**Hand-over after customer visit: sliding rails for a 2U storage server**

The customer builds storage servers and wants a pair of sliding rails, so that a technician can draw a server out of its rack, work under the lid and push it back. The rails and the server must go in and come off from the aisles without tools. The server must not fall out when it is right out.

**The server.** 424 mm wide, 600 mm deep, up to 30 kg, centre of gravity near its middle. Each side has three headed studs on one line: necks 4 mm, heads 6.5 mm across and 1.5 mm high. The first is 50.5 mm behind the front ear's back face, the next 166 mm and 121 mm further back. An M5 thumb screw stands 12 mm out of each ear.

**The rack.** EIA-310, 19 inch: opening 450 mm, hole columns 465.1 mm apart, square 9.5 mm or round 7.1 mm holes. Posts are up to 2.5 mm thick and stand 500 to 730 mm apart. The rails may use only the lower rack unit (44.45 mm), as cable fittings take the upper one.

**Targets**
- Travel at least 480 mm, to bring the fans and boards clear.
- At most 50 N to slide the loaded server, and 30 N on any release.
- Right out, someone will lean on it: 330 N on top of the server must leave the rails undamaged. A 250 N horizontal push or pull must not free it.
- At most 2.6 kg a pair, for freight.
- 50,000 pairs a year, at about €18 a pair ex works.

**Surroundings.** Dry server rooms, perhaps twenty openings a year for ten years.

**The maker** is a strip-metal and small-parts works. Its rolling line can't emboss.

---

**What the server asks of 13 mm**

Between the 424 mm chassis and the 450 mm opening I have 13 mm a side. The height is one rack unit, 44.45 mm. Each rail carries half of 30 kg, 147 N, and half of the leaning load as well: (294 + 330) / 2 = 312 N. I rate the pair at 35 kg to keep something in hand.

A two-member slide would be simplest. With a 550 mm inner rail and 480 mm of travel, only 70 mm stays engaged. The centre of gravity is then 210 mm beyond the mouth, and the front end bears 147 x 280 / 70 = 590 N. Three members halve that. They run 215 mm and 322 mm, 537 mm in all.

The outer rail is 555 mm long and starts 24 mm behind the front post. In a 500 mm rack it therefore runs 79 mm past the rear post, beside the server. If it had to stop at the post, all three members would lose 79 mm, and with the same overlaps the travel would fall by twice that, to 379 mm. So the slide must pass the post. I make it 9.5 mm thick, which leaves 3.5 mm to the post's edge.

**Rolling, not rubbing**

Plain nested rails are cheaper than balls. But when a server that is right out starts back, the inner rail bears on its 215 mm of overlap with 188 N in front and 41 N behind. At a friction of 0.15 that is 34 N a side, 69 N for the pair, against 50 N allowed. I take 3 mm balls, 64 a rail, in four rows. Each raceway is an arc that wraps its ball, so the members can't part sideways.

The raceways are formed in the rails themselves and left unhardened, which the price calls for. The outer balls are pressed by 0.03 mm a raceway. The inner ones get only 0.005 mm, as the inner rail has to be pushed through them by hand. The inner cage's pockets are 2.9 mm, smaller than the balls, so the balls stay in when the server is taken off.

The front outer ball stands 39 mm behind the post and the load 243 mm ahead of it. Leaning over the server's middle gives 312 N x 282 mm = 88 N·m on the middle rail. Its section modulus is about 400 mm³, so the stress is 220 MPa. Mild DC01 may yield at 140 MPa; S355 strip holds. At 1 mm the three rails weigh about 1.1 kg a pair. Strip of 1.5 mm would add 0.6 kg and take the pair to 2.9 kg.

**Out in order, and locked**

The middle rail must stay out when the server is off, so that its mouth stands still for the returning rails. A spring leaf on the middle rail does this. At first its teeth ride on the outer rail's web and hold its nose up, so that a hook on the inner rail drags both members out together. At 215 mm the middle rail meets its stop, and the teeth drop into windows of the outer rail. The nose sinks and lets the inner rail run on. Coming home, a tongue on the inner rail lifts the teeth again.

At full travel the window of a second leaf snaps over a stud at the middle rail's mouth and holds the server both ways. A finger on each leaf frees it. I estimate 17 N at 0.8 mm thickness; a 1 mm leaf would need nearly twice that, 33 N, and miss the 30 N limit. A third leaf, whose crest snaps in front of a pressed pip, holds the slide shut.

An acetal funnel at the mouth guides the inner rail in, and its two arms hold the inner cage forward. The inner rail hangs on the chassis studs by keyholes, and a leaf snaps over the foremost head.

**Reaching both posts**

A 2 mm front bracket, 81 mm long, is riveted to the outer rail. The rear bracket is 360 mm long and slides on it. Together they reach from 441 to 820 mm. The pins stand 7.5 mm out, so between fixed posts the kit goes in from 449 mm. At 730 mm the rear bracket still holds 209 mm of the outer rail. Clamping the setting would need a screw; I let the two latched posts fix it. The outer rail is 40 mm high, and the brackets bring that to 44.3 mm.

For the holes, loose adapters for each rack type would get lost. Each end has two 6.8 mm pins for round holes, with 9 mm sprung sleeves that enter square ones and retreat from round ones. Without the sleeve, a pin would have 2.7 mm of play in a square hole.

A sprung latch hooks over each post. The front one is of 1.5 mm strip. The rear one has to swing its cross bar into the 3.5 mm beside the outer rail. At 11 degrees open, a 1.2 mm bar clears the rail by 0.1 mm, and a 1.5 mm bar there would touch it. The thicker strip would also measure 45 mm over the pivot's heads, more than the rack unit. That settles 1.2 mm.

**Making 100,000 rails**

Every rail works with either edge up, so left and right are one assembly turned over, with one set of tools.

- Outer rail, middle rail and rear bracket are rolled from S355, with one section all along, and zinc plated. The outer and middle rails' stop tabs are bent once their contents are in.
- The inner rail needs pressed pads and a pip, which the rolling line can't make, so it comes from a progressive die.
- The front bracket and latches are pressed from S355, the cages from 0.4 mm DC01, and the leaves from hard 301 stainless with large bend radii.
- The seats, which carry pins, latch pivot and the ear's M5 thread, are zinc die castings. One piece replaces a folded and welded box.
- Pins, sleeves, studs, pivots and rivets are cold headed from C10C. The funnel is moulded and the springs are coiled.
- The balls are bought, in a standard size.

**Putting it together**

Springs, sleeves and pins go into the seats first. Each latch is laid on its bracket, the seat is riveted over it, and the torsion spring and pivot follow. The front bracket is riveted to the outer rail. The inner rail gets its leaves. The loaded inner cage goes into the middle rail, whose tabs are then bent; the toothed leaf, outer cage, funnel and lock stud follow. The inner rail is pushed home in this group, and all of it goes into the outer rail from the rear. Tabs, detent leaf, rear bracket and guide stud finish the rail.

**Check against the brief**

The changes I name below aren't in the model yet. Those to the rails, pins and toothed leaf, and the lock's buffer, hold up its release.

- Travel 480 mm: met, 537 mm.
- Posts 500 to 730 mm apart: met, 449 to 820 mm. Posts 2.5 mm thick: met; the front hooks stand 3.3 mm ahead of the post's rear face.
- One rack unit: missed by about 0.5 mm at the rear latches, and by more in deep racks. Centred, the kit measures 44.4 mm over the rear pivot's heads, but the latches have 0.25 mm of play to either side, and the pins can sit 0.3 mm low in square holes. The latches can't be narrower, as the sleeves fill 40.75 mm of the 41.3 mm inside them. In deep racks the rear bracket, 44.3 mm high, also sags at its front end, by up to a millimetre or so. A question to the customer: may the kit dip that far into the unit below?
- Square and round holes: met, with 9 mm sleeves in 9.5 mm and 6.8 mm pins in 7.1 mm. Ear screw: met, with 4.5 mm of thread, as the ear closes on the pin tips. It therefore stands 5 mm or more ahead of the post.
- No tools: met; fingers work the latches and leaves, and the ears have thumb screws.
- Three headed studs: met. The keyholes are 166 and 121 mm apart, with 7 mm openings for the heads and 4.2 mm slots for the necks.
- 30 kg right out: met by calculation, 104 MPa along the middle rail, whose strip yields at 355 MPa. Across the ball flanges I estimate 170 MPa at the rated 35 kg.
- 330 N leaning: missed. With the weight over the server's middle the rail holds along its length, but I expect a local set in the ball flanges. The locating pins' shanks see up to 250 MPa. Leaning on the server's front edge loads the rails much harder: 165 N x 300 mm more a side, or 344 MPa along the middle rail. The three rails need thicker and stronger strip, and the locating pins thicker shanks and tails, worked out for that lean. Strip of 1.2 mm would add 0.2 kg and take room from the leaves, and its ball flanges would still see about 335 MPa, scaled from the 170 MPa above, too near the yield of S355.
- 250 N push or pull: missed at the server's front, where a push leaves the toothed leaf no margin; the rest is to be tested. Along the slide, the lock stud's 6 mm shank sees 125 N, 4 MPa, and a push also loads the leaf on the foremost chassis stud and the toothed leaf. Sideways, I estimate 190 MPa in the front brackets; 1.5 mm strip would bring that to 340. A push at the server's front puts about 300 N on the toothed leaf, near its limit. It bends at the neck between its teeth, to about 1000 MPa, so the leaf must be thicker, worked out to carry that with a margin.
- 50 N to slide: to be tested. The detents alone take up to 30 N a pair.
- 30 N on releases: to be tested; estimates are 17 N for the lock leaf and 6.5 N for the front latch.
- 2.6 kg: met as modelled, 2.3 kg, but open until the rails' thicker strip is settled. At 1.2 mm the pair weighs about 2.5 kg; above about 1.25 mm it would miss.
- Ten years of use, some 200 openings: to be tested.
- €18 at 50,000 pairs a year: not costed. Price and the works' capacity must be worked out before release. Formed raceways, one hand of rail and cast seats serve the price.

Other trade-offs: there is no buffer, so a server slammed faster than about 0.2 m/s marks the stops, which need one. Outward, the lock leaves take that blow and alone keep the server from falling, so the lock, once it has caught, must give against a buffer, sized and tested with 30 kg pulled out hard. Until it is, I count the brief's demand that the server must not fall out as missed. The balls bed into the soft raceways; the ten-year test must measure the play and drag that this brings. The rear bracket's play lets the closed server sag by a millimetre or so in deep racks, and must be cut unless the customer allows that. The teeth clear the outer rail by little when lifted, perhaps 0.1 mm at the worst sizes. The hold on the parked inner cage is barely above the push of the entering rail, so a first article must prove both.

design.py (build123d, millimetres) builds the pieces and their assembly, and ends with product, the parts list, where each made piece names the folder of its shop programs. Its other words: bodies: what moves as one, the first standing still; joins: how the copies of a body hold; joints: a tree, each at 0 in the pose drawn; stops: copies that meet at the end of a range; couples: gears, screws, belts and cables; followers: pushed along until they touch; springs: their two ends; order: each copy with the way it comes from, and how far; show: about six seconds of the product at work; stands: false if it is held, hung or bolted down; mounted: what a wall, door or bench holds; bends: pressed aside as the other moves; limbs: a latch, tab or flap that bends as part of its piece; carries: the load of its use; yearly: how many are made in a year; spec: the ratings, loads, sizes and flows of such a product; tools: tool points with their payload. Part 1 of 2:

FILE: design.py
"""Tool-less rail kit for a 2U storage server: two like three-member ball slides.

In a rail, x runs to the front and is 0 at the front post, y runs across it,
and z points to the chassis and is 0 at the back of the outer rail.
"""
from math import asin, atan2, cos, degrees, radians, sin, tan

from build123d import *

# Strip
RAIL_T, BRACKET_T, FRONT_LATCH_T, REAR_LATCH_T = 1, 2, 1.5, 1.2
LEAF_T, CAGE_T = 0.8, 0.4
TIGHT_R, CORNER_R, BRACKET_R, LEAF_R, ROOT_R = 0.8, 1, 1.6, 3.2, 10  # inside radii
NOTCH, TAB_GAP = 1.5, 1.2  # reliefs, and slots round the rails' tabs

# EIA-310 rack. The whole slide passes between the chassis and the edge of a post
COLUMNS, OPENING, CHASSIS_W, THICKNESS = 465.1, 450, 424, 9.5
PIN_Z = THICKNESS - (COLUMNS - CHASSIS_W) / 2
POST_Z = PIN_Z + (COLUMNS - OPENING) / 2

# Section of the slide
HEIGHT, PLAY, SNUG = 40, 0.15, 0.05  # of the outer rail, and round it in the rear and the front bracket
BALL_D, RACE_R, FLANK = 3, 1.55, 30  # a raceway wraps its balls by FLANK each way
BALL_Z, MIDDLE_Z = 5.6, 2.5  # ball rows, and the middle web's underside
JOG, LIP, INNER_LIP, HEM, HEM_GAP = 1.8, 2.2, 1.15, 3.05, 0.8  # corners of a raceway, from its ball row
RACE_DEPTH = BALL_D / 2 + RAIL_T  # from a ball's middle to the back of its raceway
OUTER_BALL_Y = HEIGHT / 2 - RACE_DEPTH
INNER_BALL_Y = OUTER_BALL_Y - 2 * RACE_DEPTH - HEM_GAP
# As plated; the flanges spring. The inner balls are pressed lightly, as their rail is pushed through them by hand
PRELOAD = {OUTER_BALL_Y: 0.03, INNER_BALL_Y: 0.005}
MIDDLE_TOP, INNER_Z, BRACKET_Z = MIDDLE_Z + RAIL_T, THICKNESS - RAIL_T, -BRACKET_T

# Lengths and strokes
FRONT, OUTER_L, MIDDLE_FRONT, MIDDLE_L = -24, 555, -32, 542
TOOLING_HOLES, TOOLING_D = [(-233.5, 4), (-244.5, 4), (-241.5, -11)], 3
INNER_FRONT, INNER_L, TAPER_L, TAPER_H = -19, 550, 12, 0.3
MIDDLE_STROKE, INNER_STROKE = 215, 322
DEPTH, DEPTH_MAX = 617, 820  # between the posts

# Brackets, from their posts; a plate is the length and width of the bare web under the seat
FRONT_BRACKET_L, REAR_BRACKET_L, BRACKET_LIP, LIP_ANGLE, FRONT_PLATE, REAR_PLATE = 81, 360, 2.5, 20, (9.5, 29), (43.5, 36)
DEPTH_MIN = FRONT_BRACKET_L + REAR_BRACKET_L
FRONT_WINDOW, FRONT_HOLES, REAR_HOLES = (-35, -19), {-51: 3, -62: 7, -73: 3}, (-217, -320)
SLOT_L, SLOT_W, CHANNEL_W, CHANNEL_H, CHANNEL_SLOPE = 152, 9, 15, 1.1, 25

# Cages
BALLS, BALL_END, BALL_PITCH, CAGE_TOP = 16, 6, 10, BALL_Z + 2.3
OUTER_CAGE_L, OUTER_CAGE_X, OUTER_CAGE_Z, OUTER_POCKET, BRIDGE_X, BRIDGE_L, BRIDGE_W = 310, -141, 1.5, 3.1, -46, 72, 31
INNER_CAGE_L, INNER_CAGE_Z, INNER_POCKET, INNER_CAGE_Y = 185, MIDDLE_TOP + 0.15, 2.9, INNER_BALL_Y - 0.7
POCKET_RELIEF, CAGE_LEAD = 1.5, 4  # of the inner cage: slots across its bends, and ramps on its walls

# Entry guide, from the middle rail's mouth; the barbs of its two arms hold the inner cage
GUIDE_L, GUIDE_T, GUIDE_Y, GUIDE_Z, GUIDE_TOP, TONGUE_W, FUNNEL_L, FLARE = 27, 0.8, 10.9, 1.9, 9, 17, FRONT - MIDDLE_FRONT, 2.3
CATCH_ROOT, CATCH_L, CATCH_T, CATCH_Y, CATCH_SLIT, BARB_H, BARB_ANGLE, CATCH_PLAY = -19, 21, 0.9, 7.4, 4, 0.75, 80, 0.1
BARB_X = CATCH_ROOT - CATCH_L + BARB_H / tan(radians(BARB_ANGLE))
INNER_CAGE_X = MIDDLE_FRONT - GUIDE_L - INNER_STROKE / 2

# Rivets and studs
RIVET_D, RIVET_HOLE, SINK_D, TAIL_D, TAIL_H, RIVET_Y = 3, 3.1, 4.4, 4.5, 1, 12
LONG_GRIP, SHORT_GRIP = RAIL_T + BRACKET_T, RAIL_T + LEAF_T
STOP_SUNK = BRACKET_T - SHORT_GRIP  # the stop rivet's head lies below the face
FRONT_RIVETS = [(x, y) for x in (-46, -72) for y in (-RIVET_Y, RIVET_Y)]
STUD_D, STUD_HOLE, STUD_HEAD_D, STUD_HEAD_H, STUD_SINK, GUIDE_STUD_X = 4, 4.1, 8, 0.9, 0.6, -473
STOP_RIVET_X = -(GUIDE_STUD_X + DEPTH_MAX + (STUD_HEAD_D + TAIL_D) / 2)  # from the rear post; its tail stops the guide stud

# Synchronizing leaf (from its root), drag hook, release tongue (from its bend) and stops
SYNC_X, SYNC_RIVETS, SYNC_W, SYNC_NECK, KNEE_X, NOSE_SLOPE, NOSE_RISE, SYNC_PRELOAD = -533, (-6, -16), 15, 9, 65, 45, 2.2, 0.75
TEETH_X, TEETH_L, TEETH_Y, TEETH_Z, TEETH_ANGLE, TEETH_RAKE, WELL = 56, 6, 8.3, 0.25, 68, 0.5, 12
RELEASE_X, RELEASE_RIVETS, RELEASE_W, RELEASE_Z, RELEASE_RUN, RELEASE_L, FORK_W = -451, (13, 39), 17, 5, 9, 19, 10
SYNC_LIFT = degrees(atan2(RELEASE_Z + LEAF_T / 2 - MIDDLE_TOP, RELEASE_X - RELEASE_L - SYNC_X))
HOOK_END, HOOK_L, HOOK_ANGLE = -472, 7.5, 12
STOP_X, STOP_L, STOP_W, STOP_ANGLE, TAB_W = -500, 6, 10, 12, 6  # the middle rail's lug ends at STOP_X
HOME_L, OUTER_HOME_W, OUTER_HOME_Y, MIDDLE_HOME_W = 4.5, 5.2, 12.4, 20  # the rear ends of the webs, bent up

# Detent leaf, whose crest snaps in front of a pip in the inner rail and holds the slide shut
DETENT_X, DETENT_CREST, DETENT_SLOPE, DETENT_NOSE, DETENT_W, DETENT_ROOT_W, DETENT_PRELOAD = -569, INNER_Z - 0.05, 26, 4, 7, 16, 1
DETENT_RIVETS = [(DETENT_X - 5.5, y) for y in (-4, 4)]
PIP_D, PIP_H = 4, 0.8
SLOPE, CREST_R = radians(DETENT_SLOPE), LEAF_R + LEAF_T
APEX_Z = DETENT_CREST - CREST_R + (CREST_R - LEAF_T / 2) / cos(SLOPE)
APEX_X = DETENT_X + (APEX_Z - RAIL_T - LEAF_T / 2) / tan(SLOPE)
PIP_X = APEX_X - (APEX_Z + LEAF_T / 2 / cos(SLOPE) - INNER_Z + PIP_H) / tan(SLOPE) - PIP_D / 2 + PIP_H

# Lock leaf (from its root) and lock stud, whose dovetail draws the leaf in under load
LOCK_X, LOCK_RIVETS, LOCK_W, LOCK_Z, LOCK_FLAT, LOCK_WINDOW, LOCK_PRELOAD = -316, (5, 29), 16, 4.8, 15, (10.2, 9.4), 0.5
LOCK_STUD_X, LOCK_STUD_D, LOCK_SHANK, LOCK_STUD_H, LOCK_STUD_EDGE, DOVETAIL = MIDDLE_FRONT - 10, 9, 6, 2.1, 0.3, 15


def lock_stud_r(z):
    """Radius of the dovetail, z above the middle rail's web."""
    return LOCK_STUD_D / 2 - (LOCK_STUD_H - LOCK_STUD_EDGE - z) * tan(radians(DOVETAIL))


WINDOW_X = LOCK_STUD_X - INNER_STROKE - LOCK_X + LOCK_WINDOW[0] / 2 - lock_stud_r(LOCK_Z + LEAF_T / 2 - MIDDLE_TOP)
LOCK_TIP = WINDOW_X - 11, LOCK_Z + 1.15
LOCK_PRESS = degrees(asin((INNER_Z - LEAF_T / 2 - LOCK_TIP[1]) / -LOCK_TIP[0]))

# Chassis face: clearance holes for M4, keyholes for chassis studs with heads of 6.5, and other openings
SCREW_HOLES, SCREW_D = (-188, -259, -387), 4.5
KEYHOLES, KEY_D, KEY_W, KEY_L = (-52, -218, -339), 7, 4.2, 9
KEY_RIVETS, KEY_CATCH_W = (-87, -96), 12
SIGHT_X, PADS, PAD_L, PAD_W, PAD_R, PAD_H = -449, [(-124, -3.4), (-124, 3.4)], 15, 3.5, 1, 0.3
DIMPLES = [(x, y, 2.5, PAD_H) for x, y in ((-362, 0), (-377, -3), (-399, -3))] + [(PIP_X, 0, PIP_D, PIP_H)]  # place, diameter, depth
INNER_RIVETS = [*(LOCK_X + x for x in LOCK_RIVETS), *(RELEASE_X + x for x in RELEASE_RIVETS), *KEY_RIVETS]

# Post ends, with x = 0 on the post. EIA-310: holes 31.75 apart, 9.5 square or 7.1 round, and one midway for the ear's M5 screw
PIN_PITCH, PIN_D, PIN_OUT, EAR_SCREW = 31.75, 6.8, 7.5, 5
PINS = [(-PIN_PITCH / 2, PIN_Z), (PIN_PITCH / 2, PIN_Z)]
PIN_IN, SHANK_D, PIN_TAIL_D, SET_D = 3, 5, 4, 5.5
SLEEVE_D, SLEEVE_HOLE, SLEEVE_OUT, SLEEVE_STROKE, SLEEVE_WEB = 9, 9.15, 3, 3.3, 1
SPRING_D, SPRING_WIRE, SPRING_FREE, SPRING_COILS = 6.5, 0.5, 11, 4

# Die-cast seats: a block with two ears for the pivot, and lugs that stop the latch; the rear one's roof reaches over its pins
SEAT_L, SEAT_W, FACE_W, SEAT_Z, SEAT_R, FRONT_ROOF, REAR_ROOF = 16, 40.8, 44.2, -17.3, 3, 23, 34
FACE_T, BACK_T, WALL, SIDE_Y, DRAFT = 2.5, 4, 1.5, 10.8, 1
PIVOT_X, PIVOT_Z, PIVOT_D, EAR_Y, EAR_T, EAR_R = -25, -8.5, 4, 8.2, 2.5, 4
BOSS_D, LUG_X, LUG_L, LUG_H = 8, -15, 2.5, 4
PEGS, PEG_D, PEG_SINK = [(BACK_T / 2 - SEAT_L, y) for y in (-12.5, 12.5)], 3.5, 0.8  # riveted over in the bracket


def lean(z):
    """How far the draft moves a wall of the seat at that height."""
    return (BRACKET_Z - z) * tan(radians(DRAFT))


SPRING_X = BACK_T - SEAT_L + lean(PIN_Z - SPRING_D / 2)
SPRING_L = -PIN_IN - SLEEVE_WEB - SPRING_X

# Torsion spring: one leg leans on the seat, the other lies on the latch's tail
COIL_D, COIL_WIRE, COIL_PITCH, COIL_TURNS, COIL_PRELOAD, LEG_ANGLE, LEG_L = 5.5, 1.2, 1.3, 8, 60, 50, 12
TAIL_Z = PIVOT_Z + (COIL_D + COIL_WIRE) / 2

# Latches: inside width, and the face of their hooks, for posts to 3 thick
LATCH_W, HOOK_X, SWING, LOBE_Z, HEEL_Z, HEEL_R = 41.3, 3.3, 11, -17, -4.7, 1.5
HOOK_Z, FRONT_BAR, CHEEK_ROOT, FORK_Y, FRONT_TAIL, TAIL_SLOPE = POST_Z - 3.5, (1, 7.4), -7.2, 7.8, -32.5, 45
REAR_BAR, BAR_Z, BAR_R, RAMP, NOSE_R, ARM_Z = (15, 22), -10.3, 2.5, 58, 2.5, 5
BACK_BAR, FINGER_X, FINGER_Y, FINGER_W = (-42.5, -34.5), -62, 11.5, 5.5
FRONT_GRIP, REAR_GRIP = 2 * (EAR_Y + EAR_T - lean(PIVOT_Z)), LATCH_W + 2 * REAR_LATCH_T  # of the pivots


def strip(corners, t):
    """Section of sheet along a middle line; an end is (u, v), a corner (u, v, inside radius)."""
    with BuildSketch() as section:
        with BuildLine():
            FilletPolyline([c[:2] for c in corners], radius=[c[2] + t / 2 for c in corners[1:-1]])
        trace(line_width=t)
    return section.sketch


def channel(half, t):
    """Symmetric section from the corners of one half."""
    return strip([(-y, *rest) for y, *rest in reversed(half)] + half, t)


def outline(corners):
    """Closed outline; a corner is (u, v) or (u, v, radius)."""
    with BuildSketch() as shape:
        Polygon([c[:2] for c in corners], align=None)
        for u, v, radius in [c for c in corners if len(c) == 3]:
            fillet(shape.vertices().sort_by_distance((u, v, 0))[0], radius)
    return shape.sketch


def turned(corners):
    """Round piece about z from (r, z) corners."""
    with BuildPart() as part:
        with BuildSketch(Plane.XZ):
            add(outline(corners))
        revolve()
    return part.part


def race(ball_y, side, z):
    """Point on the flank of a raceway that lies outside (side 1) or inside (-1) its balls."""
    apex = RACE_DEPTH - PRELOAD[ball_y] - RAIL_T / 2 + (RACE_R + RAIL_T / 2) * (1 / cos(radians(FLANK)) - 1)
    return ball_y + side * (apex - abs(z - BALL_Z) * tan(radians(FLANK))), z


def stop(end, way, angle=STOP_ANGLE, width=TAB_W, length=STOP_L):
    """A shallow tab whose square end stands at x = end."""
    return end - way * length * cos(radians(angle)), 0, way, length, angle, width


def with_tabs(rail, web_z, tabs, flat=False):
    """Frees tabs (x and y of the corner, way along x, length, angle, width) in a web, and bends them unless flat."""
    z, radius = web_z + RAIL_T / 2, TIGHT_R + RAIL_T / 2
    with BuildPart() as part:
        add(rail)
        for x, y, way, length, angle, width in tabs:
            turn = radians(abs(angle))
            setback = radius * tan(turn / 2)
            root, blank = x - way * (setback + TIGHT_R), TIGHT_R + turn * radius + length - setback
            with BuildSketch(Plane.XY.offset(web_z)):
                with Locations((root + way * (blank + TAB_GAP) / 2, y)):
                    RectangleRounded(blank + TAB_GAP, width + 2 * TAB_GAP, RAIL_T / 2)
            extrude(amount=RAIL_T, mode=Mode.SUBTRACT)
            with BuildSketch(Plane.XZ.offset(-y)):
                if flat:
                    with Locations((root + way * blank / 2, z)):
                        Rectangle(blank, RAIL_T)
                else:
                    tip = x + way * length * cos(turn), z + length * sin(radians(angle))
                    add(strip([(root, z), (x, z, TIGHT_R), tip], RAIL_T))
            extrude(amount=width / 2, both=True)
    return part.part


def make_outer_rail(flat=False):
    jog, bridge = race(OUTER_BALL_Y, 1, BALL_Z - JOG), OUTER_CAGE_X + BRIDGE_X
    half = [(jog[0], RAIL_T / 2, TIGHT_R), (*jog, TIGHT_R), (*race(OUTER_BALL_Y, 1, BALL_Z), RACE_R), race(OUTER_BALL_Y, 1, BALL_Z + LIP)]
    with BuildPart() as rail:
        with BuildSketch(Plane.YZ.offset(FRONT)):
            add(channel(half, RAIL_T))
        extrude(amount=-OUTER_L)
        with BuildSketch():
            with Locations([(SYNC_X + TEETH_X + MIDDLE_STROKE - TEETH_RAKE / 2, y) for y in (-TEETH_Y, TEETH_Y)]):
                RectangleRounded(TEETH_L + TEETH_RAKE + 1.3, 2.8, RAIL_T / 2)  # lock windows
            with Locations(TOOLING_HOLES):
                Circle(TOOLING_D / 2)
        extrude(amount=RAIL_T, mode=Mode.SUBTRACT)
        with Locations([(x, y, RAIL_T) for x, y in FRONT_RIVETS], [Pos(x, y, 0) * Rot(180, 0, 0) for x, y in DETENT_RIVETS]):
            CounterSinkHole(RIVET_HOLE / 2, SINK_D / 2, counter_sink_angle=90)
        with Locations((GUIDE_STUD_X, 0, RAIL_T)):
            CounterSinkHole(STUD_HOLE / 2, STUD_D / 2 + STUD_SINK, counter_sink_angle=90)
    tabs = [stop(STOP_X + MIDDLE_STROKE, -1, width=STOP_W),  # stops the middle rail out, on the strip's whole thickness
            *[(MIDDLE_FRONT - MIDDLE_L - RAIL_T / 2, y, -1, HOME_L, 90, OUTER_HOME_W) for y in (-OUTER_HOME_Y, OUTER_HOME_Y)],  # and home
            stop(bridge - BRIDGE_L - PLAY, 1), stop(bridge + MIDDLE_STROKE / 2 + PLAY, -1)]  # put a crept outer cage back
    return with_tabs(rail.part, 0, tabs, flat)


def make_middle_rail(flat=False):
    half = [(*race(INNER_BALL_Y, 1, MIDDLE_Z + RAIL_T / 2), TIGHT_R), (*race(INNER_BALL_Y, 1, BALL_Z), RACE_R),
            (*race(INNER_BALL_Y, 1, BALL_Z + HEM), TIGHT_R), (*race(OUTER_BALL_Y, -1, BALL_Z + HEM), TIGHT_R),
            (*race(OUTER_BALL_Y, -1, BALL_Z), RACE_R), race(OUTER_BALL_Y, -1, BALL_Z - LIP)]
    with BuildPart() as rail:
        with BuildSketch(Plane.YZ.offset(MIDDLE_FRONT)):
            add(channel(half, RAIL_T))
        extrude(amount=-MIDDLE_L)
        with BuildSketch(Plane.XY.offset(MIDDLE_Z)):
            with Locations((LOCK_STUD_X, 0)):
                Circle(LOCK_SHANK / 2 + 0.05)
            with Locations((SYNC_X + TEETH_X - TEETH_RAKE, 0)):
                RectangleRounded(TEETH_L + 2 * TEETH_RAKE + 0.4, 2 * TEETH_Y + 1.8, RAIL_T / 2)  # the teeth pass here
            with Locations((SYNC_X + KNEE_X + WELL / 2, 0)):
                RectangleRounded(WELL, WELL, 3)  # lets a fingertip under the leaf's nose, to stow the bare middle rail
        extrude(amount=RAIL_T, mode=Mode.SUBTRACT)
        with Locations([Plane((SYNC_X + x, 0, MIDDLE_Z), z_dir=(0, 0, -1)) for x in SYNC_RIVETS]):
            CounterSinkHole(RIVET_HOLE / 2, SINK_D / 2, counter_sink_angle=90)
    tabs = [stop(STOP_X, 1, -STOP_ANGLE, STOP_W),  # meets the outer rail's stop
            stop(INNER_CAGE_X - INNER_CAGE_L - PLAY, 1, 9),  # stops the inner cage
            (INNER_FRONT - INNER_L - RAIL_T / 2, 0, -1, HOME_L, 90, MIDDLE_HOME_W)]  # stops the inner rail home
    with BuildPart() as part:
        add(with_tabs(rail.part, MIDDLE_Z, tabs, flat))
        with BuildSketch():
            with Locations((DETENT_X, 0)):
                RectangleRounded(15, DETENT_W + NOTCH, 1)  # room for the detent leaf
        extrude(amount=THICKNESS, mode=Mode.SUBTRACT)
    return part.part


def make_inner_rail(embossed=True):
    """Its pads, dimples and hook are formed in the die that pierces it, before it is plated."""
    half = [(*race(INNER_BALL_Y, -1, INNER_Z + RAIL_T / 2), CORNER_R),
            (*race(INNER_BALL_Y, -1, BALL_Z), RACE_R), race(INNER_BALL_Y, -1, BALL_Z - INNER_LIP)]
    with BuildPart() as rail:
        with BuildSketch(Plane.YZ.offset(INNER_FRONT)):
            add(channel(half, RAIL_T))
        extrude(amount=-INNER_L)
        for way in (-1, 1):  # the lips lead in
            with BuildSketch(Plane(Pos(INNER_FRONT - INNER_L, way * INNER_BALL_Y, BALL_Z) * Rot(90 + way * FLANK / 2, 0, 0))):
                Polygon((0, TAPER_H), (0, -LIP), (TAPER_L, -LIP), align=None)
            extrude(amount=2 * RACE_DEPTH, both=True, mode=Mode.SUBTRACT)
        with BuildSketch(Plane.XY.offset(INNER_Z)):
            with Locations([(x, 0) for x in SCREW_HOLES]):
                Circle(SCREW_D / 2)
            with Locations([(x, 0) for x in KEYHOLES]):
                Circle(KEY_D / 2)
            with Locations([(x + KEY_L / 2, 0) for x in KEYHOLES]):
                SlotCenterToCenter(KEY_L, KEY_W)
            with Locations((SIGHT_X, 0)):
                SlotOverall(13, KEY_D)
        extrude(amount=RAIL_T, mode=Mode.SUBTRACT)
        for z, mode in ((INNER_Z, Mode.ADD), (THICKNESS, Mode.SUBTRACT)) if embossed else ():
            with BuildSketch(Plane.XY.offset(z)):
                with Locations(PADS):
                    RectangleRounded(PAD_L, PAD_W, PAD_R)
            extrude(amount=-PAD_H, taper=45, mode=mode)
            for x, y, d, h in DIMPLES:
                with Locations((x, y, z - h / 2)):
                    Cone(d / 2 - h, d / 2, h, mode=mode)
        with Locations([(x, 0, THICKNESS) for x in INNER_RIVETS]):
            CounterSinkHole(RIVET_HOLE / 2, SINK_D / 2, counter_sink_angle=90)
    # The hook's end drags the synchronizing leaf out; coming home out of turn, its ramp springs the leaf's nose aside
    return with_tabs(rail.part, INNER_Z, [stop(HOOK_END, 1, -HOOK_ANGLE, length=HOOK_L)])


def ball_places(length, ball_y):
    """Half of a row's balls stand at each end of their cage."""
    group = [BALL_END + i * BALL_PITCH for i in range(BALLS // 2)]
    return [(-x, y, BALL_Z) for y in (-ball_y, ball_y) for x in group + [length - x for x in group]]

def cage(length, wall_y, web_z, pocket):
    # A U of thin strip with a pocket for each ball
    with BuildPart() as part:
        with BuildSketch(Plane.YZ):
            add(channel([(wall_y, web_z + CAGE_T / 2, CAGE_T / 2), (wall_y, CAGE_TOP)], CAGE_T))
        extrude(amount=-length)
        with Locations(ball_places(length, wall_y)):
            Cylinder(pocket / 2, 2 * CAGE_T, rotation=(90, 0, 0), mode=Mode.SUBTRACT)
    return part.part

def make_inner_cage():
    """Its walls stand inside the balls' middles, and its pockets are smaller than they: each keeps the other in when the inner rail is drawn off."""
    eye = BARB_X + GUIDE_L + CATCH_PLAY
    y, wide = CATCH_Y + CATCH_PLAY, CATCH_Y + BARB_H + 2 * CATCH_PLAY
    half = [(1, y), (eye, y, CAGE_T / 2), (eye, wide, 0.3), (eye - 6, wide, 1)]
    with BuildPart() as part:
        add(cage(INNER_CAGE_L, INNER_CAGE_Y, INNER_CAGE_Z, INNER_POCKET))
        with BuildSketch():
            add(outline(half + [(x, -y, *r) for x, y, *r in reversed(half)]))  # the entry guide's barbs snap in here
            with Locations([p[:2] for p in ball_places(INNER_CAGE_L, INNER_CAGE_Y)]):
                SlotCenterToCenter(1, POCKET_RELIEF, rotation=90)  # a relief runs round the bend, too narrow for the ball
        extrude(amount=BALL_Z, mode=Mode.SUBTRACT)
        with BuildSketch(Plane.XZ):
            Polygon((0, BALL_Z), (0, CAGE_TOP), (-CAGE_LEAD, CAGE_TOP), align=None)  # leads the inner rail in
        extrude(amount=INNER_BALL_Y, both=True, mode=Mode.SUBTRACT)
    return part.part


def make_outer_cage():
    with BuildPart() as part:
        add(cage(OUTER_CAGE_L, OUTER_BALL_Y, OUTER_CAGE_Z, OUTER_POCKET))
        with BuildSketch():  # only a bridge is left, to pass stops and teeth
            with Locations((BRIDGE_X + OUTER_CAGE_L / 2, 0), (BRIDGE_X - BRIDGE_L - OUTER_CAGE_L / 2, 0)):
                RectangleRounded(OUTER_CAGE_L, BRIDGE_W, 2)
        extrude(amount=MIDDLE_Z, mode=Mode.SUBTRACT)
    return part.part


def make_entry_guide():
    """Funnels the inner rail to the balls; its two springy arms clip the inner cage, and hold it forward until the rail fills it."""
    floor, tip, race_y = MIDDLE_TOP + GUIDE_T, CATCH_ROOT - CATCH_L, INNER_BALL_Y + BALL_D / 2 - CATCH_PLAY
    with BuildPart() as guide:
        with BuildSketch(Plane.XY.offset(GUIDE_Z)):  # funnel
            Polygon((0, GUIDE_Y), (FUNNEL_L, GUIDE_Y + FLARE), (FUNNEL_L, race_y + NOTCH), (0, race_y + 0.5), align=None)
            mirror(about=Plane.XZ)
        extrude(amount=GUIDE_TOP - GUIDE_Z, dir=(0, 0, 1), taper=0.6)
        for width, top in ((2 * race_y + 0.5, floor - 0.25), (TONGUE_W, floor)):  # ramps, lower under the inner rail's lips
            with BuildSketch(Plane.XZ):
                Polygon((0, GUIDE_Z), (FUNNEL_L, GUIDE_Z), (FUNNEL_L, GUIDE_Z + GUIDE_T), (1, top), (0, top), align=None)
            extrude(amount=width / 2, both=True)
        with BuildSketch(Plane.YZ.offset(0.5)):  # walls, keyed in the raceways
            Polygon((GUIDE_Y, MIDDLE_TOP), (GUIDE_Y + GUIDE_T, MIDDLE_TOP), (race_y, BALL_Z), (race_y - 0.5, BALL_Z + 1.2),
                    (race_y - 0.55, GUIDE_TOP), (GUIDE_Y + 0.06, GUIDE_TOP), align=None)
            mirror(about=Plane.YZ)
        extrude(amount=GUIDE_L + 0.5, dir=(-1, 0, 0))
        with BuildSketch(Plane.XY.offset(MIDDLE_TOP)):  # tongue, and the arms of the cage catch
            Polygon((0, 0), (0, TONGUE_W / 2), (CATCH_ROOT + 2, TONGUE_W / 2), (CATCH_ROOT, CATCH_Y), (BARB_X, CATCH_Y),
                    (tip, CATCH_Y + BARB_H), (tip - 4, CATCH_Y - BARB_H), (tip - 4, 0), align=None)
            mirror(about=Plane.XZ)
            with Locations((tip, 0)):
                SlotOverall(2 * CATCH_L, CATCH_SLIT, mode=Mode.SUBTRACT)
            with Locations((LOCK_STUD_X - MIDDLE_FRONT, 0)):
                Circle(lock_stud_r(GUIDE_T) + 0.05, mode=Mode.SUBTRACT)
        extrude(amount=CATCH_T, dir=(0, 0, 1))
    return guide.part


def make_sync_leaf():
    # Its teeth ride on the outer rail and hold its nose up before the drag hook, until they drop into the lock windows
    z, slope = MIDDLE_TOP + LEAF_T / 2, radians(TEETH_ANGLE)
    root = Pos(0, 0, z) * Rot(0, -SYNC_LIFT, 0)
    knee, tip = [(root * Pos(KNEE_X + rise / tan(radians(NOSE_SLOPE)), 0, rise)).position for rise in (0, NOSE_RISE)]
    teeth, drop = Plane(root * Pos(TEETH_X + TEETH_L / 2, 0, 0)), z - TEETH_Z
    fold = SYNC_NECK / 2 + (LEAF_R + LEAF_T / 2) * tan(slope / 2)
    with BuildPart() as wings:
        with BuildSketch(Plane(teeth.origin, x_dir=teeth.y_dir, z_dir=teeth.x_dir)):
            add(channel([(fold, 0, LEAF_R), (fold + drop / tan(slope), -drop)], LEAF_T))
        extrude(amount=-TEETH_L - 2 * TEETH_RAKE)
        with BuildSketch(Plane(teeth.origin, x_dir=teeth.x_dir, z_dir=(0, -1, 0))):  # raked, so that a push doesn't cam them out
            Polygon((TEETH_RAKE - TEETH_L, drop), (-2 * TEETH_L, drop), (-2 * TEETH_L, -2 * drop), (-TEETH_L - 2 * TEETH_RAKE, -2 * drop), align=None)
        extrude(amount=SYNC_W, both=True, mode=Mode.SUBTRACT)
    with BuildPart() as leaf:
        with BuildSketch(Plane.XZ):
            add(strip([(sum(SYNC_RIVETS), z), (0, z, ROOT_R), (knee.X, knee.Z, LEAF_R), (tip.X, tip.Z)], LEAF_T))
        extrude(amount=SYNC_W / 2, both=True)
        with BuildSketch(teeth):
            with Locations([(-(TEETH_L + TEETH_RAKE) / 2, y) for y in (-SYNC_NECK, SYNC_NECK)]):
                RectangleRounded(TEETH_L + TEETH_RAKE + 2 * NOTCH, SYNC_NECK, LEAF_T / 2)
        extrude(amount=LEAF_T, both=True, mode=Mode.SUBTRACT)
        add(wings)
        with Locations([(x, 0, MIDDLE_TOP + LEAF_T) for x in SYNC_RIVETS]):
            Hole(RIVET_HOLE / 2)
    return leaf.part


def make_release_tongue():
    # Lifts the synchronizing leaf as the inner rail comes home; it is forked to pass the lock stud
    z = INNER_Z - LEAF_T / 2
    with BuildPart() as tongue:
        with BuildSketch(Plane.XZ):
            add(strip([(RELEASE_RIVETS[1] + 7, z), (0, z, LEAF_R), (-RELEASE_RUN, RELEASE_Z, LEAF_R), (-RELEASE_L, RELEASE_Z)], LEAF_T))
        extrude(amount=RELEASE_W / 2, both=True)
        with BuildSketch(Plane(Pos(0, 0, z) * Rot(0, -degrees(atan2(z - RELEASE_Z, RELEASE_RUN)), 0))):
            with Locations((-3 - RELEASE_L, 0)):
                RectangleRounded(2 * RELEASE_L, FORK_W, 2)
        extrude(amount=RELEASE_Z, both=True, mode=Mode.SUBTRACT)
        with Locations([(x, 0, INNER_Z) for x in RELEASE_RIVETS]):
            Hole(RIVET_HOLE / 2)
    return tongue.part


def make_lock_leaf():
    # Its window snaps over the lock stud; pressed, it lets the inner rail go in or come off
    z, knee = INNER_Z - LEAF_T / 2, WINDOW_X + LOCK_FLAT / 2
    with BuildPart() as leaf:
        with BuildSketch(Plane.XZ):
            add(strip([(LOCK_RIVETS[1] + 6, z), (0, z, ROOT_R), (knee, LOCK_Z, ROOT_R), (knee - LOCK_FLAT, LOCK_Z, LEAF_R), LOCK_TIP], LEAF_T))
        extrude(amount=LOCK_W / 2, both=True)
        with BuildSketch():
            with Locations((WINDOW_X, 0)):
                SlotOverall(*LOCK_WINDOW)
            with Locations([(x, 0) for x in LOCK_RIVETS]):
                Circle(RIVET_HOLE / 2)
        extrude(amount=INNER_Z, mode=Mode.SUBTRACT)
        with Locations(Pos(0, 0, z) * Rot(0, -degrees(atan2(z - LOCK_Z, -knee)), 0) * Pos(KEYHOLES[2] + KEY_L - LOCK_X, 0, 0)):
            Cylinder(KEY_D / 2 + 0.2, 2 * LEAF_T, mode=Mode.SUBTRACT)  # room for the head of a chassis stud
    return leaf.part


def make_stud_catch():
    # The foremost chassis stud lifts it, and its eye snaps over the seated head; a nail under its tip frees the rail
    z, eye = INNER_Z - LEAF_T / 2, KEYHOLES[0] + KEY_L
    with BuildPart() as catch:
        with BuildSketch(Plane.XZ):
            add(strip([(KEY_RIVETS[1] - 6, z), (eye + KEY_D, z, LEAF_R), (eye + KEY_D + 5, z - 1.5)], LEAF_T))
        extrude(amount=KEY_CATCH_W / 2, both=True)
        with Locations([(x, 0, INNER_Z) for x in KEY_RIVETS]):
            Hole(RIVET_HOLE / 2)
        with Locations((eye, 0, INNER_Z)):
            Hole(KEY_D / 2)
    return catch.part


def make_detent_leaf():
    # The inner rail's pip presses its crest down by 0.75 in passing
    z, end = RAIL_T + LEAF_T / 2, FRONT - OUTER_L
    nose = APEX_X + DETENT_NOSE * cos(SLOPE), APEX_Z - DETENT_NOSE * sin(SLOPE)
    with BuildPart() as leaf:
        with BuildSketch(Plane.XZ):
            add(strip([(end, z), (DETENT_X, z, LEAF_R), (APEX_X, APEX_Z, LEAF_R), nose], LEAF_T))
        extrude(amount=DETENT_W / 2, both=True)
        with BuildSketch(Plane.XY.offset(RAIL_T)):
            with Locations((end, 0)):
                RectangleRounded(2 * (DETENT_RIVETS[0][0] - end) - 0.5, DETENT_ROOT_W, 1.5, align=(Align.MIN, Align.CENTER))
        extrude(amount=LEAF_T)
        with Locations([(x, y, RAIL_T + LEAF_T) for x, y in DETENT_RIVETS]):
            Hole(RIVET_HOLE / 2)
    return leaf.part


def bracket(length, play, plate, web=()):
    """Sleeve whose flanges wrap the outer rail's raceways, and run on as far as the latch."""
    inside, flank = RACE_R + RAIL_T + play, radians(LIP_ANGLE)
    y, z = HEIGHT / 2 + play + BRACKET_T / 2, BALL_Z + (inside + BRACKET_T / 2) * tan(flank / 2)
    lip = y - BRACKET_LIP * sin(flank), z + BRACKET_LIP * cos(flank)
    with BuildPart() as part:
        with BuildSketch(Plane.YZ):
            add(channel([*web, (y, -BRACKET_T / 2, BRACKET_R), (y, z, BRACKET_R), lip], BRACKET_T))
        extrude(amount=-length)
        with BuildSketch():
            with Locations((0, -plate[1]), (0, plate[1])):
                RectangleRounded(2 * plate[0], plate[1], 0.4)
        extrude(amount=THICKNESS, both=True, mode=Mode.SUBTRACT)
        with Locations(PEGS):
            CounterSinkHole(PEG_D / 2 + 0.05, PEG_D / 2 + 0.05 + PEG_SINK, counter_sink_angle=90)
    return part.part


def make_front_bracket():
    with BuildPart() as part:
        add(bracket(FRONT_BRACKET_L, SNUG, FRONT_PLATE))
        with BuildSketch():
            with Locations((sum(FRONT_WINDOW) / 2, 0)):  # the latch's tongue lies in this window, and in a slot under the seat
                RectangleRounded(FRONT_WINDOW[1] - FRONT_WINDOW[0], 2 * EAR_Y, 1)
            Rectangle(2 * PIVOT_X, 2 * (FORK_Y - FRONT_LATCH_T * (1 + TIGHT_R) + 0.4))
            with Locations(FRONT_RIVETS):
                Circle(RIVET_HOLE / 2)
            for x, d in FRONT_HOLES.items():
                with Locations((x, 0)):
                    Circle(d / 2)
        extrude(amount=-BRACKET_T, mode=Mode.SUBTRACT)
    return part.part


def make_rear_bracket():
    """The guide stud runs in the slot, and on under the channel."""
    z, foot = -BRACKET_T / 2, CHANNEL_W / 2
    with BuildPart() as part:
        add(bracket(REAR_BRACKET_L, PLAY, REAR_PLATE, [(foot - CHANNEL_H / tan(radians(CHANNEL_SLOPE)), z - CHANNEL_H, BRACKET_R), (foot, z, BRACKET_R)]))
        with BuildSketch():
            RectangleRounded(2 * SLOT_L, SLOT_W, 1.5)
            Rectangle(2 * SEAT_L + 2, CHANNEL_W + 1.2)  # the seat lies flat here
            with Locations([(x, 0) for x in REAR_HOLES]):
                Circle(2)
        extrude(amount=BRACKET_Z - CHANNEL_H, mode=Mode.SUBTRACT)
        with Locations(Plane((STOP_RIVET_X, 0, BRACKET_Z - CHANNEL_H), z_dir=(0, 0, -1))):
            CounterSinkHole(RIVET_HOLE / 2, SINK_D / 2 + STOP_SUNK, counter_sink_angle=90)
    return part.part


def seat_room():
    """The slab between the seat's face and its back wall."""
    with BuildPart() as room:
        with BuildSketch(Plane.XY.offset(BRACKET_Z)):
            with Locations(((BACK_T - SEAT_L - FACE_T) / 2, 0)):
                Rectangle(SEAT_L - BACK_T - FACE_T, FACE_W + 10)
        extrude(amount=SEAT_Z - BRACKET_Z, taper=DRAFT)
    return room.part


def seat_block(roof, drilled=True):
    """The sleeves pass its face, the pins are riveted in its back wall, and a boss under its roof takes the thumb screw."""
    base, low = Plane.XY.offset(BRACKET_Z), (Align.MIN, Align.CENTER)
    with BuildPart() as block:
        for x, length, width in ((-SEAT_L, BACK_T + 1, SEAT_W), (-FACE_T - 1, FACE_T + 2, FACE_W)):
            with BuildSketch(base):
                with Locations((x, 0)):
                    Rectangle(length, width, align=low)
            extrude(amount=SEAT_Z - BRACKET_Z, taper=DRAFT)
        fillet(block.edges().filter_by(Axis.X).group_by(Axis.Z)[0], SEAT_R)
        split(bisect_by=Plane.YZ, keep=Keep.BOTTOM)
        add(seat_room(), mode=Mode.SUBTRACT)
        with BuildSketch(Plane.YZ.offset(1 - FACE_T)):
            under, r = SEAT_Z + WALL, BOSS_D / 2
            half = [(roof / 2, SEAT_Z), (roof / 2, under), (SIDE_Y + lean(under), under, 0.4), (SIDE_Y, BRACKET_Z), (SIDE_Y - WALL, BRACKET_Z),
                    (SIDE_Y - WALL - lean(under), under, 1), (r + 0.5, under, 1), (r, PIN_Z + r, r - 0.2)]
            add(outline(half + [(-y, *rest) for y, *rest in reversed(half)]))
        extrude(amount=FACE_T + BACK_T - SEAT_L - 1.2)
        with BuildSketch(base):
            with Locations([(PIVOT_X - EAR_R, y) for y in (-EAR_Y - EAR_T / 2, EAR_Y + EAR_T / 2)]):
                Rectangle(EAR_R - PIVOT_X - SEAT_L + 1, EAR_T, align=low)
        extrude(amount=PIVOT_Z - EAR_R - BRACKET_Z, taper=DRAFT)
        fillet(block.edges().filter_by(Axis.Y).sort_by(Axis.X)[:4].group_by(Axis.Z)[0], EAR_R - 0.2)
        with BuildSketch(base):
            with Locations([(LUG_X - LUG_L, y) for y in (LUG_L - FACE_W / 2, FACE_W / 2 - LUG_L)]):
                Rectangle(LUG_L, 2 * LUG_L, align=low)
        extrude(amount=-LUG_H, taper=DRAFT)
        with BuildSketch(Plane.YZ):
            with Locations(PINS):
                Circle(SLEEVE_HOLE / 2)
        extrude(amount=-FACE_T - 1, mode=Mode.SUBTRACT)
        if drilled:
            with Locations(Plane((0, 0, PIN_Z), z_dir=(1, 0, 0))):
                Hole(EAR_SCREW / 2, SEAT_L)
            with Locations([Plane((-SEAT_L, y, z), z_dir=(1, 0, 0)) for y, z in PINS]):
                Cylinder(PIN_TAIL_D / 2 + 0.05, 3 * BACK_T, mode=Mode.SUBTRACT)
            with Locations((PIVOT_X, 0, PIVOT_Z)):
                Cylinder(PIVOT_D / 2 + 0.05, SEAT_W, rotation=(90, 0, 0), mode=Mode.SUBTRACT)
    return block.part


def peg_corners():
    r = PEG_D / 2
    return [(0, BRACKET_Z), (r, BRACKET_Z), (r, -PEG_SINK - 0.05), (r + PEG_SINK - 0.1, -0.15), (r + PEG_SINK - 0.1, 0), (0, 0)]


def pin_seat(roof):
    with BuildPart() as part:
        add(seat_block(roof))
        with Locations(PEGS):
            add(turned(peg_corners()))
    return part.part


def make_front_seat():
    return pin_seat(FRONT_ROOF)


def make_rear_seat():
    return pin_seat(REAR_ROOF)


def lobe(root_z):
    """Round cheek beside the seat. A blow passes into it from the seat's face; open, its heel meets the seat's lug."""
    turn, front = radians(SWING), -FACE_T - lean(PIVOT_Z) - 0.2
    heel = PIVOT_X - HEEL_R + (LUG_X + HEEL_R - PIVOT_X + (HEEL_Z - HEEL_R - PIVOT_Z) * sin(turn)) / cos(turn)
    r = (front - heel) / 2 - 0.5
    return [(CHEEK_ROOT, root_z), (CHEEK_ROOT, HEEL_Z, 0.8), (heel, HEEL_Z, HEEL_R), (heel, LOBE_Z, r),
            (front - 1, LOBE_Z, r), (front, PIVOT_Z), (front, root_z)]


def make_front_latch():
    """A cross bar with a hook and a cheek at each end. Its tongue runs back under the seat to the pivot."""
    t, r = FRONT_LATCH_T, TIGHT_R * FRONT_LATCH_T
    z, fold, edge, neck = BRACKET_Z + t / 2, BRACKET_Z - r, LATCH_W / 2 - r, FORK_Y - t - r
    back, side, rise = PIVOT_X - EAR_R - NOTCH, FRONT_PLATE[1] / 2 + 0.4, z - TAIL_Z - t / 2 * cos(radians(TAIL_SLOPE))
    hook = [(HOOK_X, fold), (HOOK_X, HOOK_Z - 0.9, 0.8), (FRONT_BAR[1], POST_Z - 0.2, 1), (FRONT_BAR[1], fold)]
    fork = [(PIVOT_X - EAR_R, fold), *[(PIVOT_X + x, PIVOT_Z - EAR_R, EAR_R - 0.1) for x in (-EAR_R, EAR_R)], (PIVOT_X + EAR_R, fold)]
    with BuildPart() as latch:
        with BuildSketch(Plane.XY.offset(z)):
            add(outline([(FRONT_BAR[1], 0), (FRONT_BAR[1], edge), (CHEEK_ROOT, edge), (CHEEK_ROOT, side, 1), (FRONT_BAR[0], side, 1),
                         (FRONT_BAR[0], neck, 0.8), (back, neck), (back, 0)]))
        extrude(amount=t / 2, both=True)
        for y, corners in ((edge, hook), (edge, lobe(fold)), (neck, fork)):
            with BuildSketch(Plane.XZ.offset(-y - r - t / 2)):
                add(outline(corners))
            extrude(amount=t / 2, both=True)
            with BuildSketch(Plane.XZ.offset(-y)):
                with Locations((corners[0][0], z)):
                    Rectangle(corners[-1][0] - corners[0][0], t, align=(Align.MIN, Align.CENTER))
            revolve(axis=Axis((0, y, fold), (-1, 0, 0)), revolution_arc=90)
        mirror(about=Plane.XZ)
        with BuildSketch(Plane.XZ):
            add(strip([(back, z), (FRONT_TAIL, z, r), (FRONT_TAIL - rise / tan(radians(TAIL_SLOPE)), z - rise)], t))
        extrude(amount=FORK_Y, both=True)
        with Locations((PIVOT_X, 0, PIVOT_Z)):
            Cylinder(PIVOT_D / 2 + 0.1, SEAT_W, rotation=(90, 0, 0), mode=Mode.SUBTRACT)
    return latch.part

def make_rear_latch():
    """A frame that ends in one cross bar. The post's edge rides up its rounded corners and over the bar, and drops behind the hooks."""
    t, r = REAR_LATCH_T, TIGHT_R * REAR_LATCH_T
    edge, bar_fold, tail_fold, ramp = LATCH_W / 2 - BAR_R, BAR_Z + t + BAR_R, TAIL_Z + t + r, tan(radians(RAMP))
    slant, ear = (t + BAR_R) / ramp, BACK_BAR[1] + NOTCH
    tip, eye = REAR_BAR[1] + slant + (POST_Z + 1 - bar_fold) / ramp, LUG_X - LUG_L - 0.5
    root, *cheek, foot = lobe(BRACKET_Z)
    with BuildPart() as latch:
        with BuildSketch(Plane.XZ.offset(-edge)):
            with Locations((REAR_BAR[0], BAR_Z)):
                Rectangle(tip - REAR_BAR[0], t, align=Align.MIN)
        revolve(axis=Axis((0, edge, bar_fold), (1, 0, 0)), revolution_arc=90)
        for k in range(7):  # the ramp runs on round the bend
            with BuildSketch(Plane(Pos(REAR_BAR[1] + slant * k / 6, edge, bar_fold) * Rot(15 * k - 90, 0, 0))):
                with Locations((0, BAR_R / 2)):
                    Rectangle(10, BAR_R + t, align=Align.MIN)
        loft(mode=Mode.SUBTRACT)
        with BuildSketch(Plane.XY.offset(BAR_Z)):
            with Locations((REAR_BAR[0], 0)):
                Rectangle(REAR_BAR[1] - REAR_BAR[0], edge, align=Align.MIN)
        extrude(amount=t)
        with BuildSketch(Plane.XZ.offset(-(LATCH_W + t) / 2)):
            add(outline([(REAR_BAR[1] + slant, bar_fold), (tip, POST_Z + 1, NOSE_R), (tip, ARM_Z / 3, NOSE_R), (0, ARM_Z, 20), (ear, ARM_Z, 6),
                         (BACK_BAR[0], BRACKET_Z), (BACK_BAR[0], tail_fold), (ear, tail_fold, t / 2), (ear, LOBE_Z, 6), (eye, LOBE_Z, 6),
                         (eye, BRACKET_Z, t / 2), (*root, t / 2), *cheek, (*foot, t / 2), (HOOK_X, BRACKET_Z, t / 2), (HOOK_X, bar_fold, t / 2)]))
            with Locations((PIVOT_X, PIVOT_Z)):
                Circle(PIVOT_D / 2 + 0.05, mode=Mode.SUBTRACT)
        extrude(amount=t / 2, both=True)
        with BuildSketch(Plane.YZ.offset(BACK_BAR[0])):  # each arm folds in its half of the tail, with a finger to lift it by
            add(strip([(0.2, TAIL_Z + t / 2), ((LATCH_W + t) / 2, TAIL_Z + t / 2, r), ((LATCH_W + t) / 2, tail_fold + 0.5)], t))
        extrude(amount=BACK_BAR[1] - BACK_BAR[0])
        with BuildSketch(Plane.XY.offset(TAIL_Z)):
            with Locations((FINGER_X, FINGER_Y)):
                RectangleRounded(BACK_BAR[1] - FINGER_X - 1, FINGER_W, 2, align=(Align.MIN, Align.CENTER))
        extrude(amount=t)
        mirror(about=Plane.XZ)
    return latch.part


def spring_legs():
    """Middle line of the torsion spring's legs, about the pivot: tip on the seat, coil; coil, tip on the latch."""
    a, r, side = radians(LEG_ANGLE), COIL_D / 2, COIL_PITCH * (COIL_TURNS + LEG_ANGLE / 360) / 2
    start, end = Vector(r * sin(a), side, r * cos(a)), Vector(0, -side, r)
    reach = -SEAT_L + lean(SEAT_Z + 3) - PIVOT_X - COIL_WIRE / 2 * sin(a) - start.X
    return start + Vector(reach, 0, -reach * tan(a)), start, end, end - Vector(LEG_L, 0, 0)


def make_torsion_spring():
    tip, start, end, toe = spring_legs()
    with BuildPart() as spring:
        with BuildSketch(Plane.XZ):
            Circle((COIL_D + COIL_WIRE) / 2 + 0.02)
            Circle((COIL_D - COIL_WIRE) / 2 - 0.02, mode=Mode.SUBTRACT)
        extrude(amount=start.Y + COIL_WIRE / 2 + 0.02, both=True)
        for root, out in ((start, tip - start), (end, toe - end)):
            with BuildSketch(Plane(root, z_dir=out)):
                Circle(COIL_WIRE / 2)
            extrude(amount=out.length)
    return spring.part


def make_sleeve_spring():
    r = SPRING_D / 2
    return turned([(r - SPRING_WIRE, 0), (r, 0), (r, SPRING_L), (r - SPRING_WIRE, SPRING_L)])


def sleeve_corners():
    """Its web bears on the pin's head; its skirt covers the spring, and meets the seat's back wall."""
    bore, hole, r = PIN_D / 2 + 0.05, SHANK_D / 2 + 0.1, SLEEVE_D / 2
    skirt, web = BACK_T - SEAT_L + lean(PIN_Z - r) + SLEEVE_STROKE, -PIN_IN - SLEEVE_WEB
    return [(hole, web), (bore, web), (bore, skirt), (r, skirt), (r, SLEEVE_OUT - 0.8), (r - 0.5, SLEEVE_OUT), (bore, SLEEVE_OUT), (bore, -PIN_IN), (hole, -PIN_IN)]


def make_sleeve():
    return turned(sleeve_corners())


def pin_corners():
    r, shank, tail = PIN_D / 2, SHANK_D / 2, PIN_TAIL_D / 2
    shoulder, back = BACK_T - SEAT_L + lean(PIN_Z), lean(PIN_Z + 0.5) - SEAT_L
    return [(0, PIN_OUT), (r - 1, PIN_OUT), (r, PIN_OUT - 1.7), (r, -PIN_IN), (shank, -PIN_IN), (shank, shoulder), (tail, shoulder), (tail, back),
            (SET_D / 2, back), (SET_D / 2, back - 1), (0, back - 1)]


def make_locating_pin():
    return turned(pin_corners())


def pivot_corners(grip, head):
    r, z = PIVOT_D / 2, grip / 2
    return [(0, z + head), (SET_D / 2, z + head), (SET_D / 2, z), (r, z), (r, -z), (SET_D / 2, -z), (SET_D / 2, -z - head), (0, -z - head)]


def make_front_pivot():
    """Riveted in the seat's ears."""
    return turned(pivot_corners(FRONT_GRIP, 1))


def make_rear_pivot():
    """Riveted in the latch's arms, with low heads that stay within the rack unit."""
    return turned(pivot_corners(REAR_GRIP, 0.35))


def rivet_corners(grip):
    """Countersunk rivet as set, flush at z = 0."""
    r, sink = RIVET_D / 2, SINK_D / 2
    return [(0, 0), (sink - 0.15, 0), (sink - 0.15, 0.15), (r, sink - r), (r, grip),
            (TAIL_D / 2, grip), (TAIL_D / 2, grip + TAIL_H), (0, grip + TAIL_H)]


def make_long_rivet():
    return turned(rivet_corners(LONG_GRIP))


def make_short_rivet():
    return turned(rivet_corners(SHORT_GRIP))


def guide_stud_corners():
    r, head = STUD_D / 2, STUD_HEAD_D / 2
    return [(0, -STUD_HEAD_H), (head, -STUD_HEAD_H), (head, 0), (r, 0), (r, RAIL_T - STUD_SINK), (r + STUD_SINK, RAIL_T), (0, RAIL_T)]


def make_guide_stud():
    return turned(guide_stud_corners())


def lock_stud_corners():
    r, head, foot, end = LOCK_SHANK / 2, LOCK_STUD_D / 2, lock_stud_r(GUIDE_T), -RAIL_T - STUD_SINK
    return [(0, LOCK_STUD_H), (head - LOCK_STUD_EDGE, LOCK_STUD_H), (head, LOCK_STUD_H - LOCK_STUD_EDGE), (foot, GUIDE_T), (foot, 0),
            (r, 0), (r, -RAIL_T), (r + 1, -RAIL_T), (r + 1, end), (0, end)]


def make_lock_stud():
    return turned(lock_stud_corners())


SPACING = 95
RAILS = [Pos(DEPTH / 2, SPACING / 2, -SEAT_Z), Pos(DEPTH / 2, -SPACING / 2, THICKNESS) * Rot(180, 0, 0)]
REARS = [rail * Pos(-DEPTH, 0, 0) * Rot(0, 0, 180) for rail in RAILS]
ENDS = RAILS + REARS
ALONG_X, OVER, AXLE = Rot(0, 90, 0), Rot(180, 0, 0), Pos(PIVOT_X, 0, PIVOT_Z)
PIN_PLACES = [end * Pos(0, y, z) for end in ENDS for y, z in PINS]
CAGES = {"outer": (OUTER_CAGE_X, OUTER_CAGE_L, OUTER_BALL_Y), "inner": (INNER_CAGE_X, INNER_CAGE_L, INNER_BALL_Y)}


def copies(piece, frames, *places):
    return [frame * place * piece for frame in frames for place in places or [Pos()]]


if __name__ == "__main__":
    short_rivet, ball = make_short_rivet(), Sphere(BALL_D / 2)
    balls = [Pos(x, 0, 0) * Pos(p) for x, length, y in CAGES.values() for p in ball_places(length, y)]
    assembly = Compound(children=[
        *copies(make_outer_rail(), RAILS),  # Outer rail
        *copies(make_middle_rail(), RAILS),  # Middle rail
        *copies(make_inner_rail(), RAILS),  # Inner rail
        *copies(make_outer_cage(), RAILS, Pos(OUTER_CAGE_X, 0, 0)),  # Outer cage
        *copies(make_inner_cage(), RAILS, Pos(INNER_CAGE_X, 0, 0)),  # Inner cage
        *copies(ball, RAILS, *balls),  # Ball
        *copies(make_entry_guide(), RAILS, Pos(MIDDLE_FRONT, 0, 0)),  # Entry guide
        *copies(make_lock_stud(), RAILS, Pos(LOCK_STUD_X, 0, MIDDLE_TOP)),  # Lock stud
        *copies(make_lock_leaf(), RAILS, Pos(LOCK_X, 0, 0)),  # Lock leaf
        *copies(make_sync_leaf(), RAILS, Pos(SYNC_X, 0, 0)),  # Sync leaf
        *copies(make_release_tongue(), RAILS, Pos(RELEASE_X, 0, 0)),  # Release tongue
        *copies(make_stud_catch(), RAILS),  # Stud catch
        *copies(make_detent_leaf(), RAILS),  # Detent leaf
        *copies(make_front_bracket(), RAILS),  # Front bracket
        *copies(make_rear_bracket(), REARS),  # Rear bracket
        *copies(make_guide_stud(), RAILS, Pos(GUIDE_STUD_X, 0, 0)),  # Guide stud
        *copies(make_front_seat(), RAILS),  # Front seat
        *copies(make_rear_seat(), REARS),  # Rear seat
        *copies(make_locating_pin(), PIN_PLACES, ALONG_X),  # Locating pin
        *copies(make_sleeve(), PIN_PLACES, ALONG_X),  # Sleeve
        *copies(make_sleeve_spring(), PIN_PLACES, Pos(SPRING_X, 0, 0) * ALONG_X),  # Sleeve spring
        *copies(make_front_latch(), RAILS),  # Front latch
        *copies(make_rear_latch(), REARS),  # Rear latch
        *copies(make_front_pivot(), RAILS, AXLE * Rot(-90, 0, 0)),  # Front pivot
        *copies(make_rear_pivot(), REARS, AXLE * Rot(-90, 0, 0)),  # Rear pivot
        *copies(make_torsion_spring(), ENDS, AXLE),  # Torsion spring
        *copies(make_long_rivet(), RAILS, *[Pos(x, y, RAIL_T) * OVER for x, y in FRONT_RIVETS]),  # Long rivet
        *copies(short_rivet, RAILS, *[Pos(x, 0, THICKNESS) * OVER for x in INNER_RIVETS]),  # Short rivet
        *copies(short_rivet, RAILS, *[Pos(SYNC_X + x, 0, MIDDLE_Z) for x in SYNC_RIVETS]),  # Short rivet
        *copies(short_rivet, REARS, Pos(STOP_RIVET_X, 0, -CHANNEL_H - SHORT_GRIP)),  # Short rivet
        *copies(short_rivet, RAILS, *map(Pos, DETENT_RIVETS)),  # Short rivet
    ])


def named(piece, *numbers):
    return [f"{piece}-{n}" for n in numbers]


def point(frame, *xyz):
    return tuple((frame * Pos(*xyz)).position)


def way(frame, *xyz):
    return tuple((frame * Pos(*xyz)).position - frame.position)


def put(names, frame, side, travel):
    return {"put": names, "from": way(frame, *side), "travel": travel}


UP, DOWN, AHEAD, BEHIND, ACROSS = (0, 0, 1), (0, 0, -1), (1, 0, 0), (-1, 0, 0), (0, 1, 0)
bodies = {"frame": []}
joins, joints, stops, couples, followers, bends, limbs, springs, order = ([] for _ in range(9))
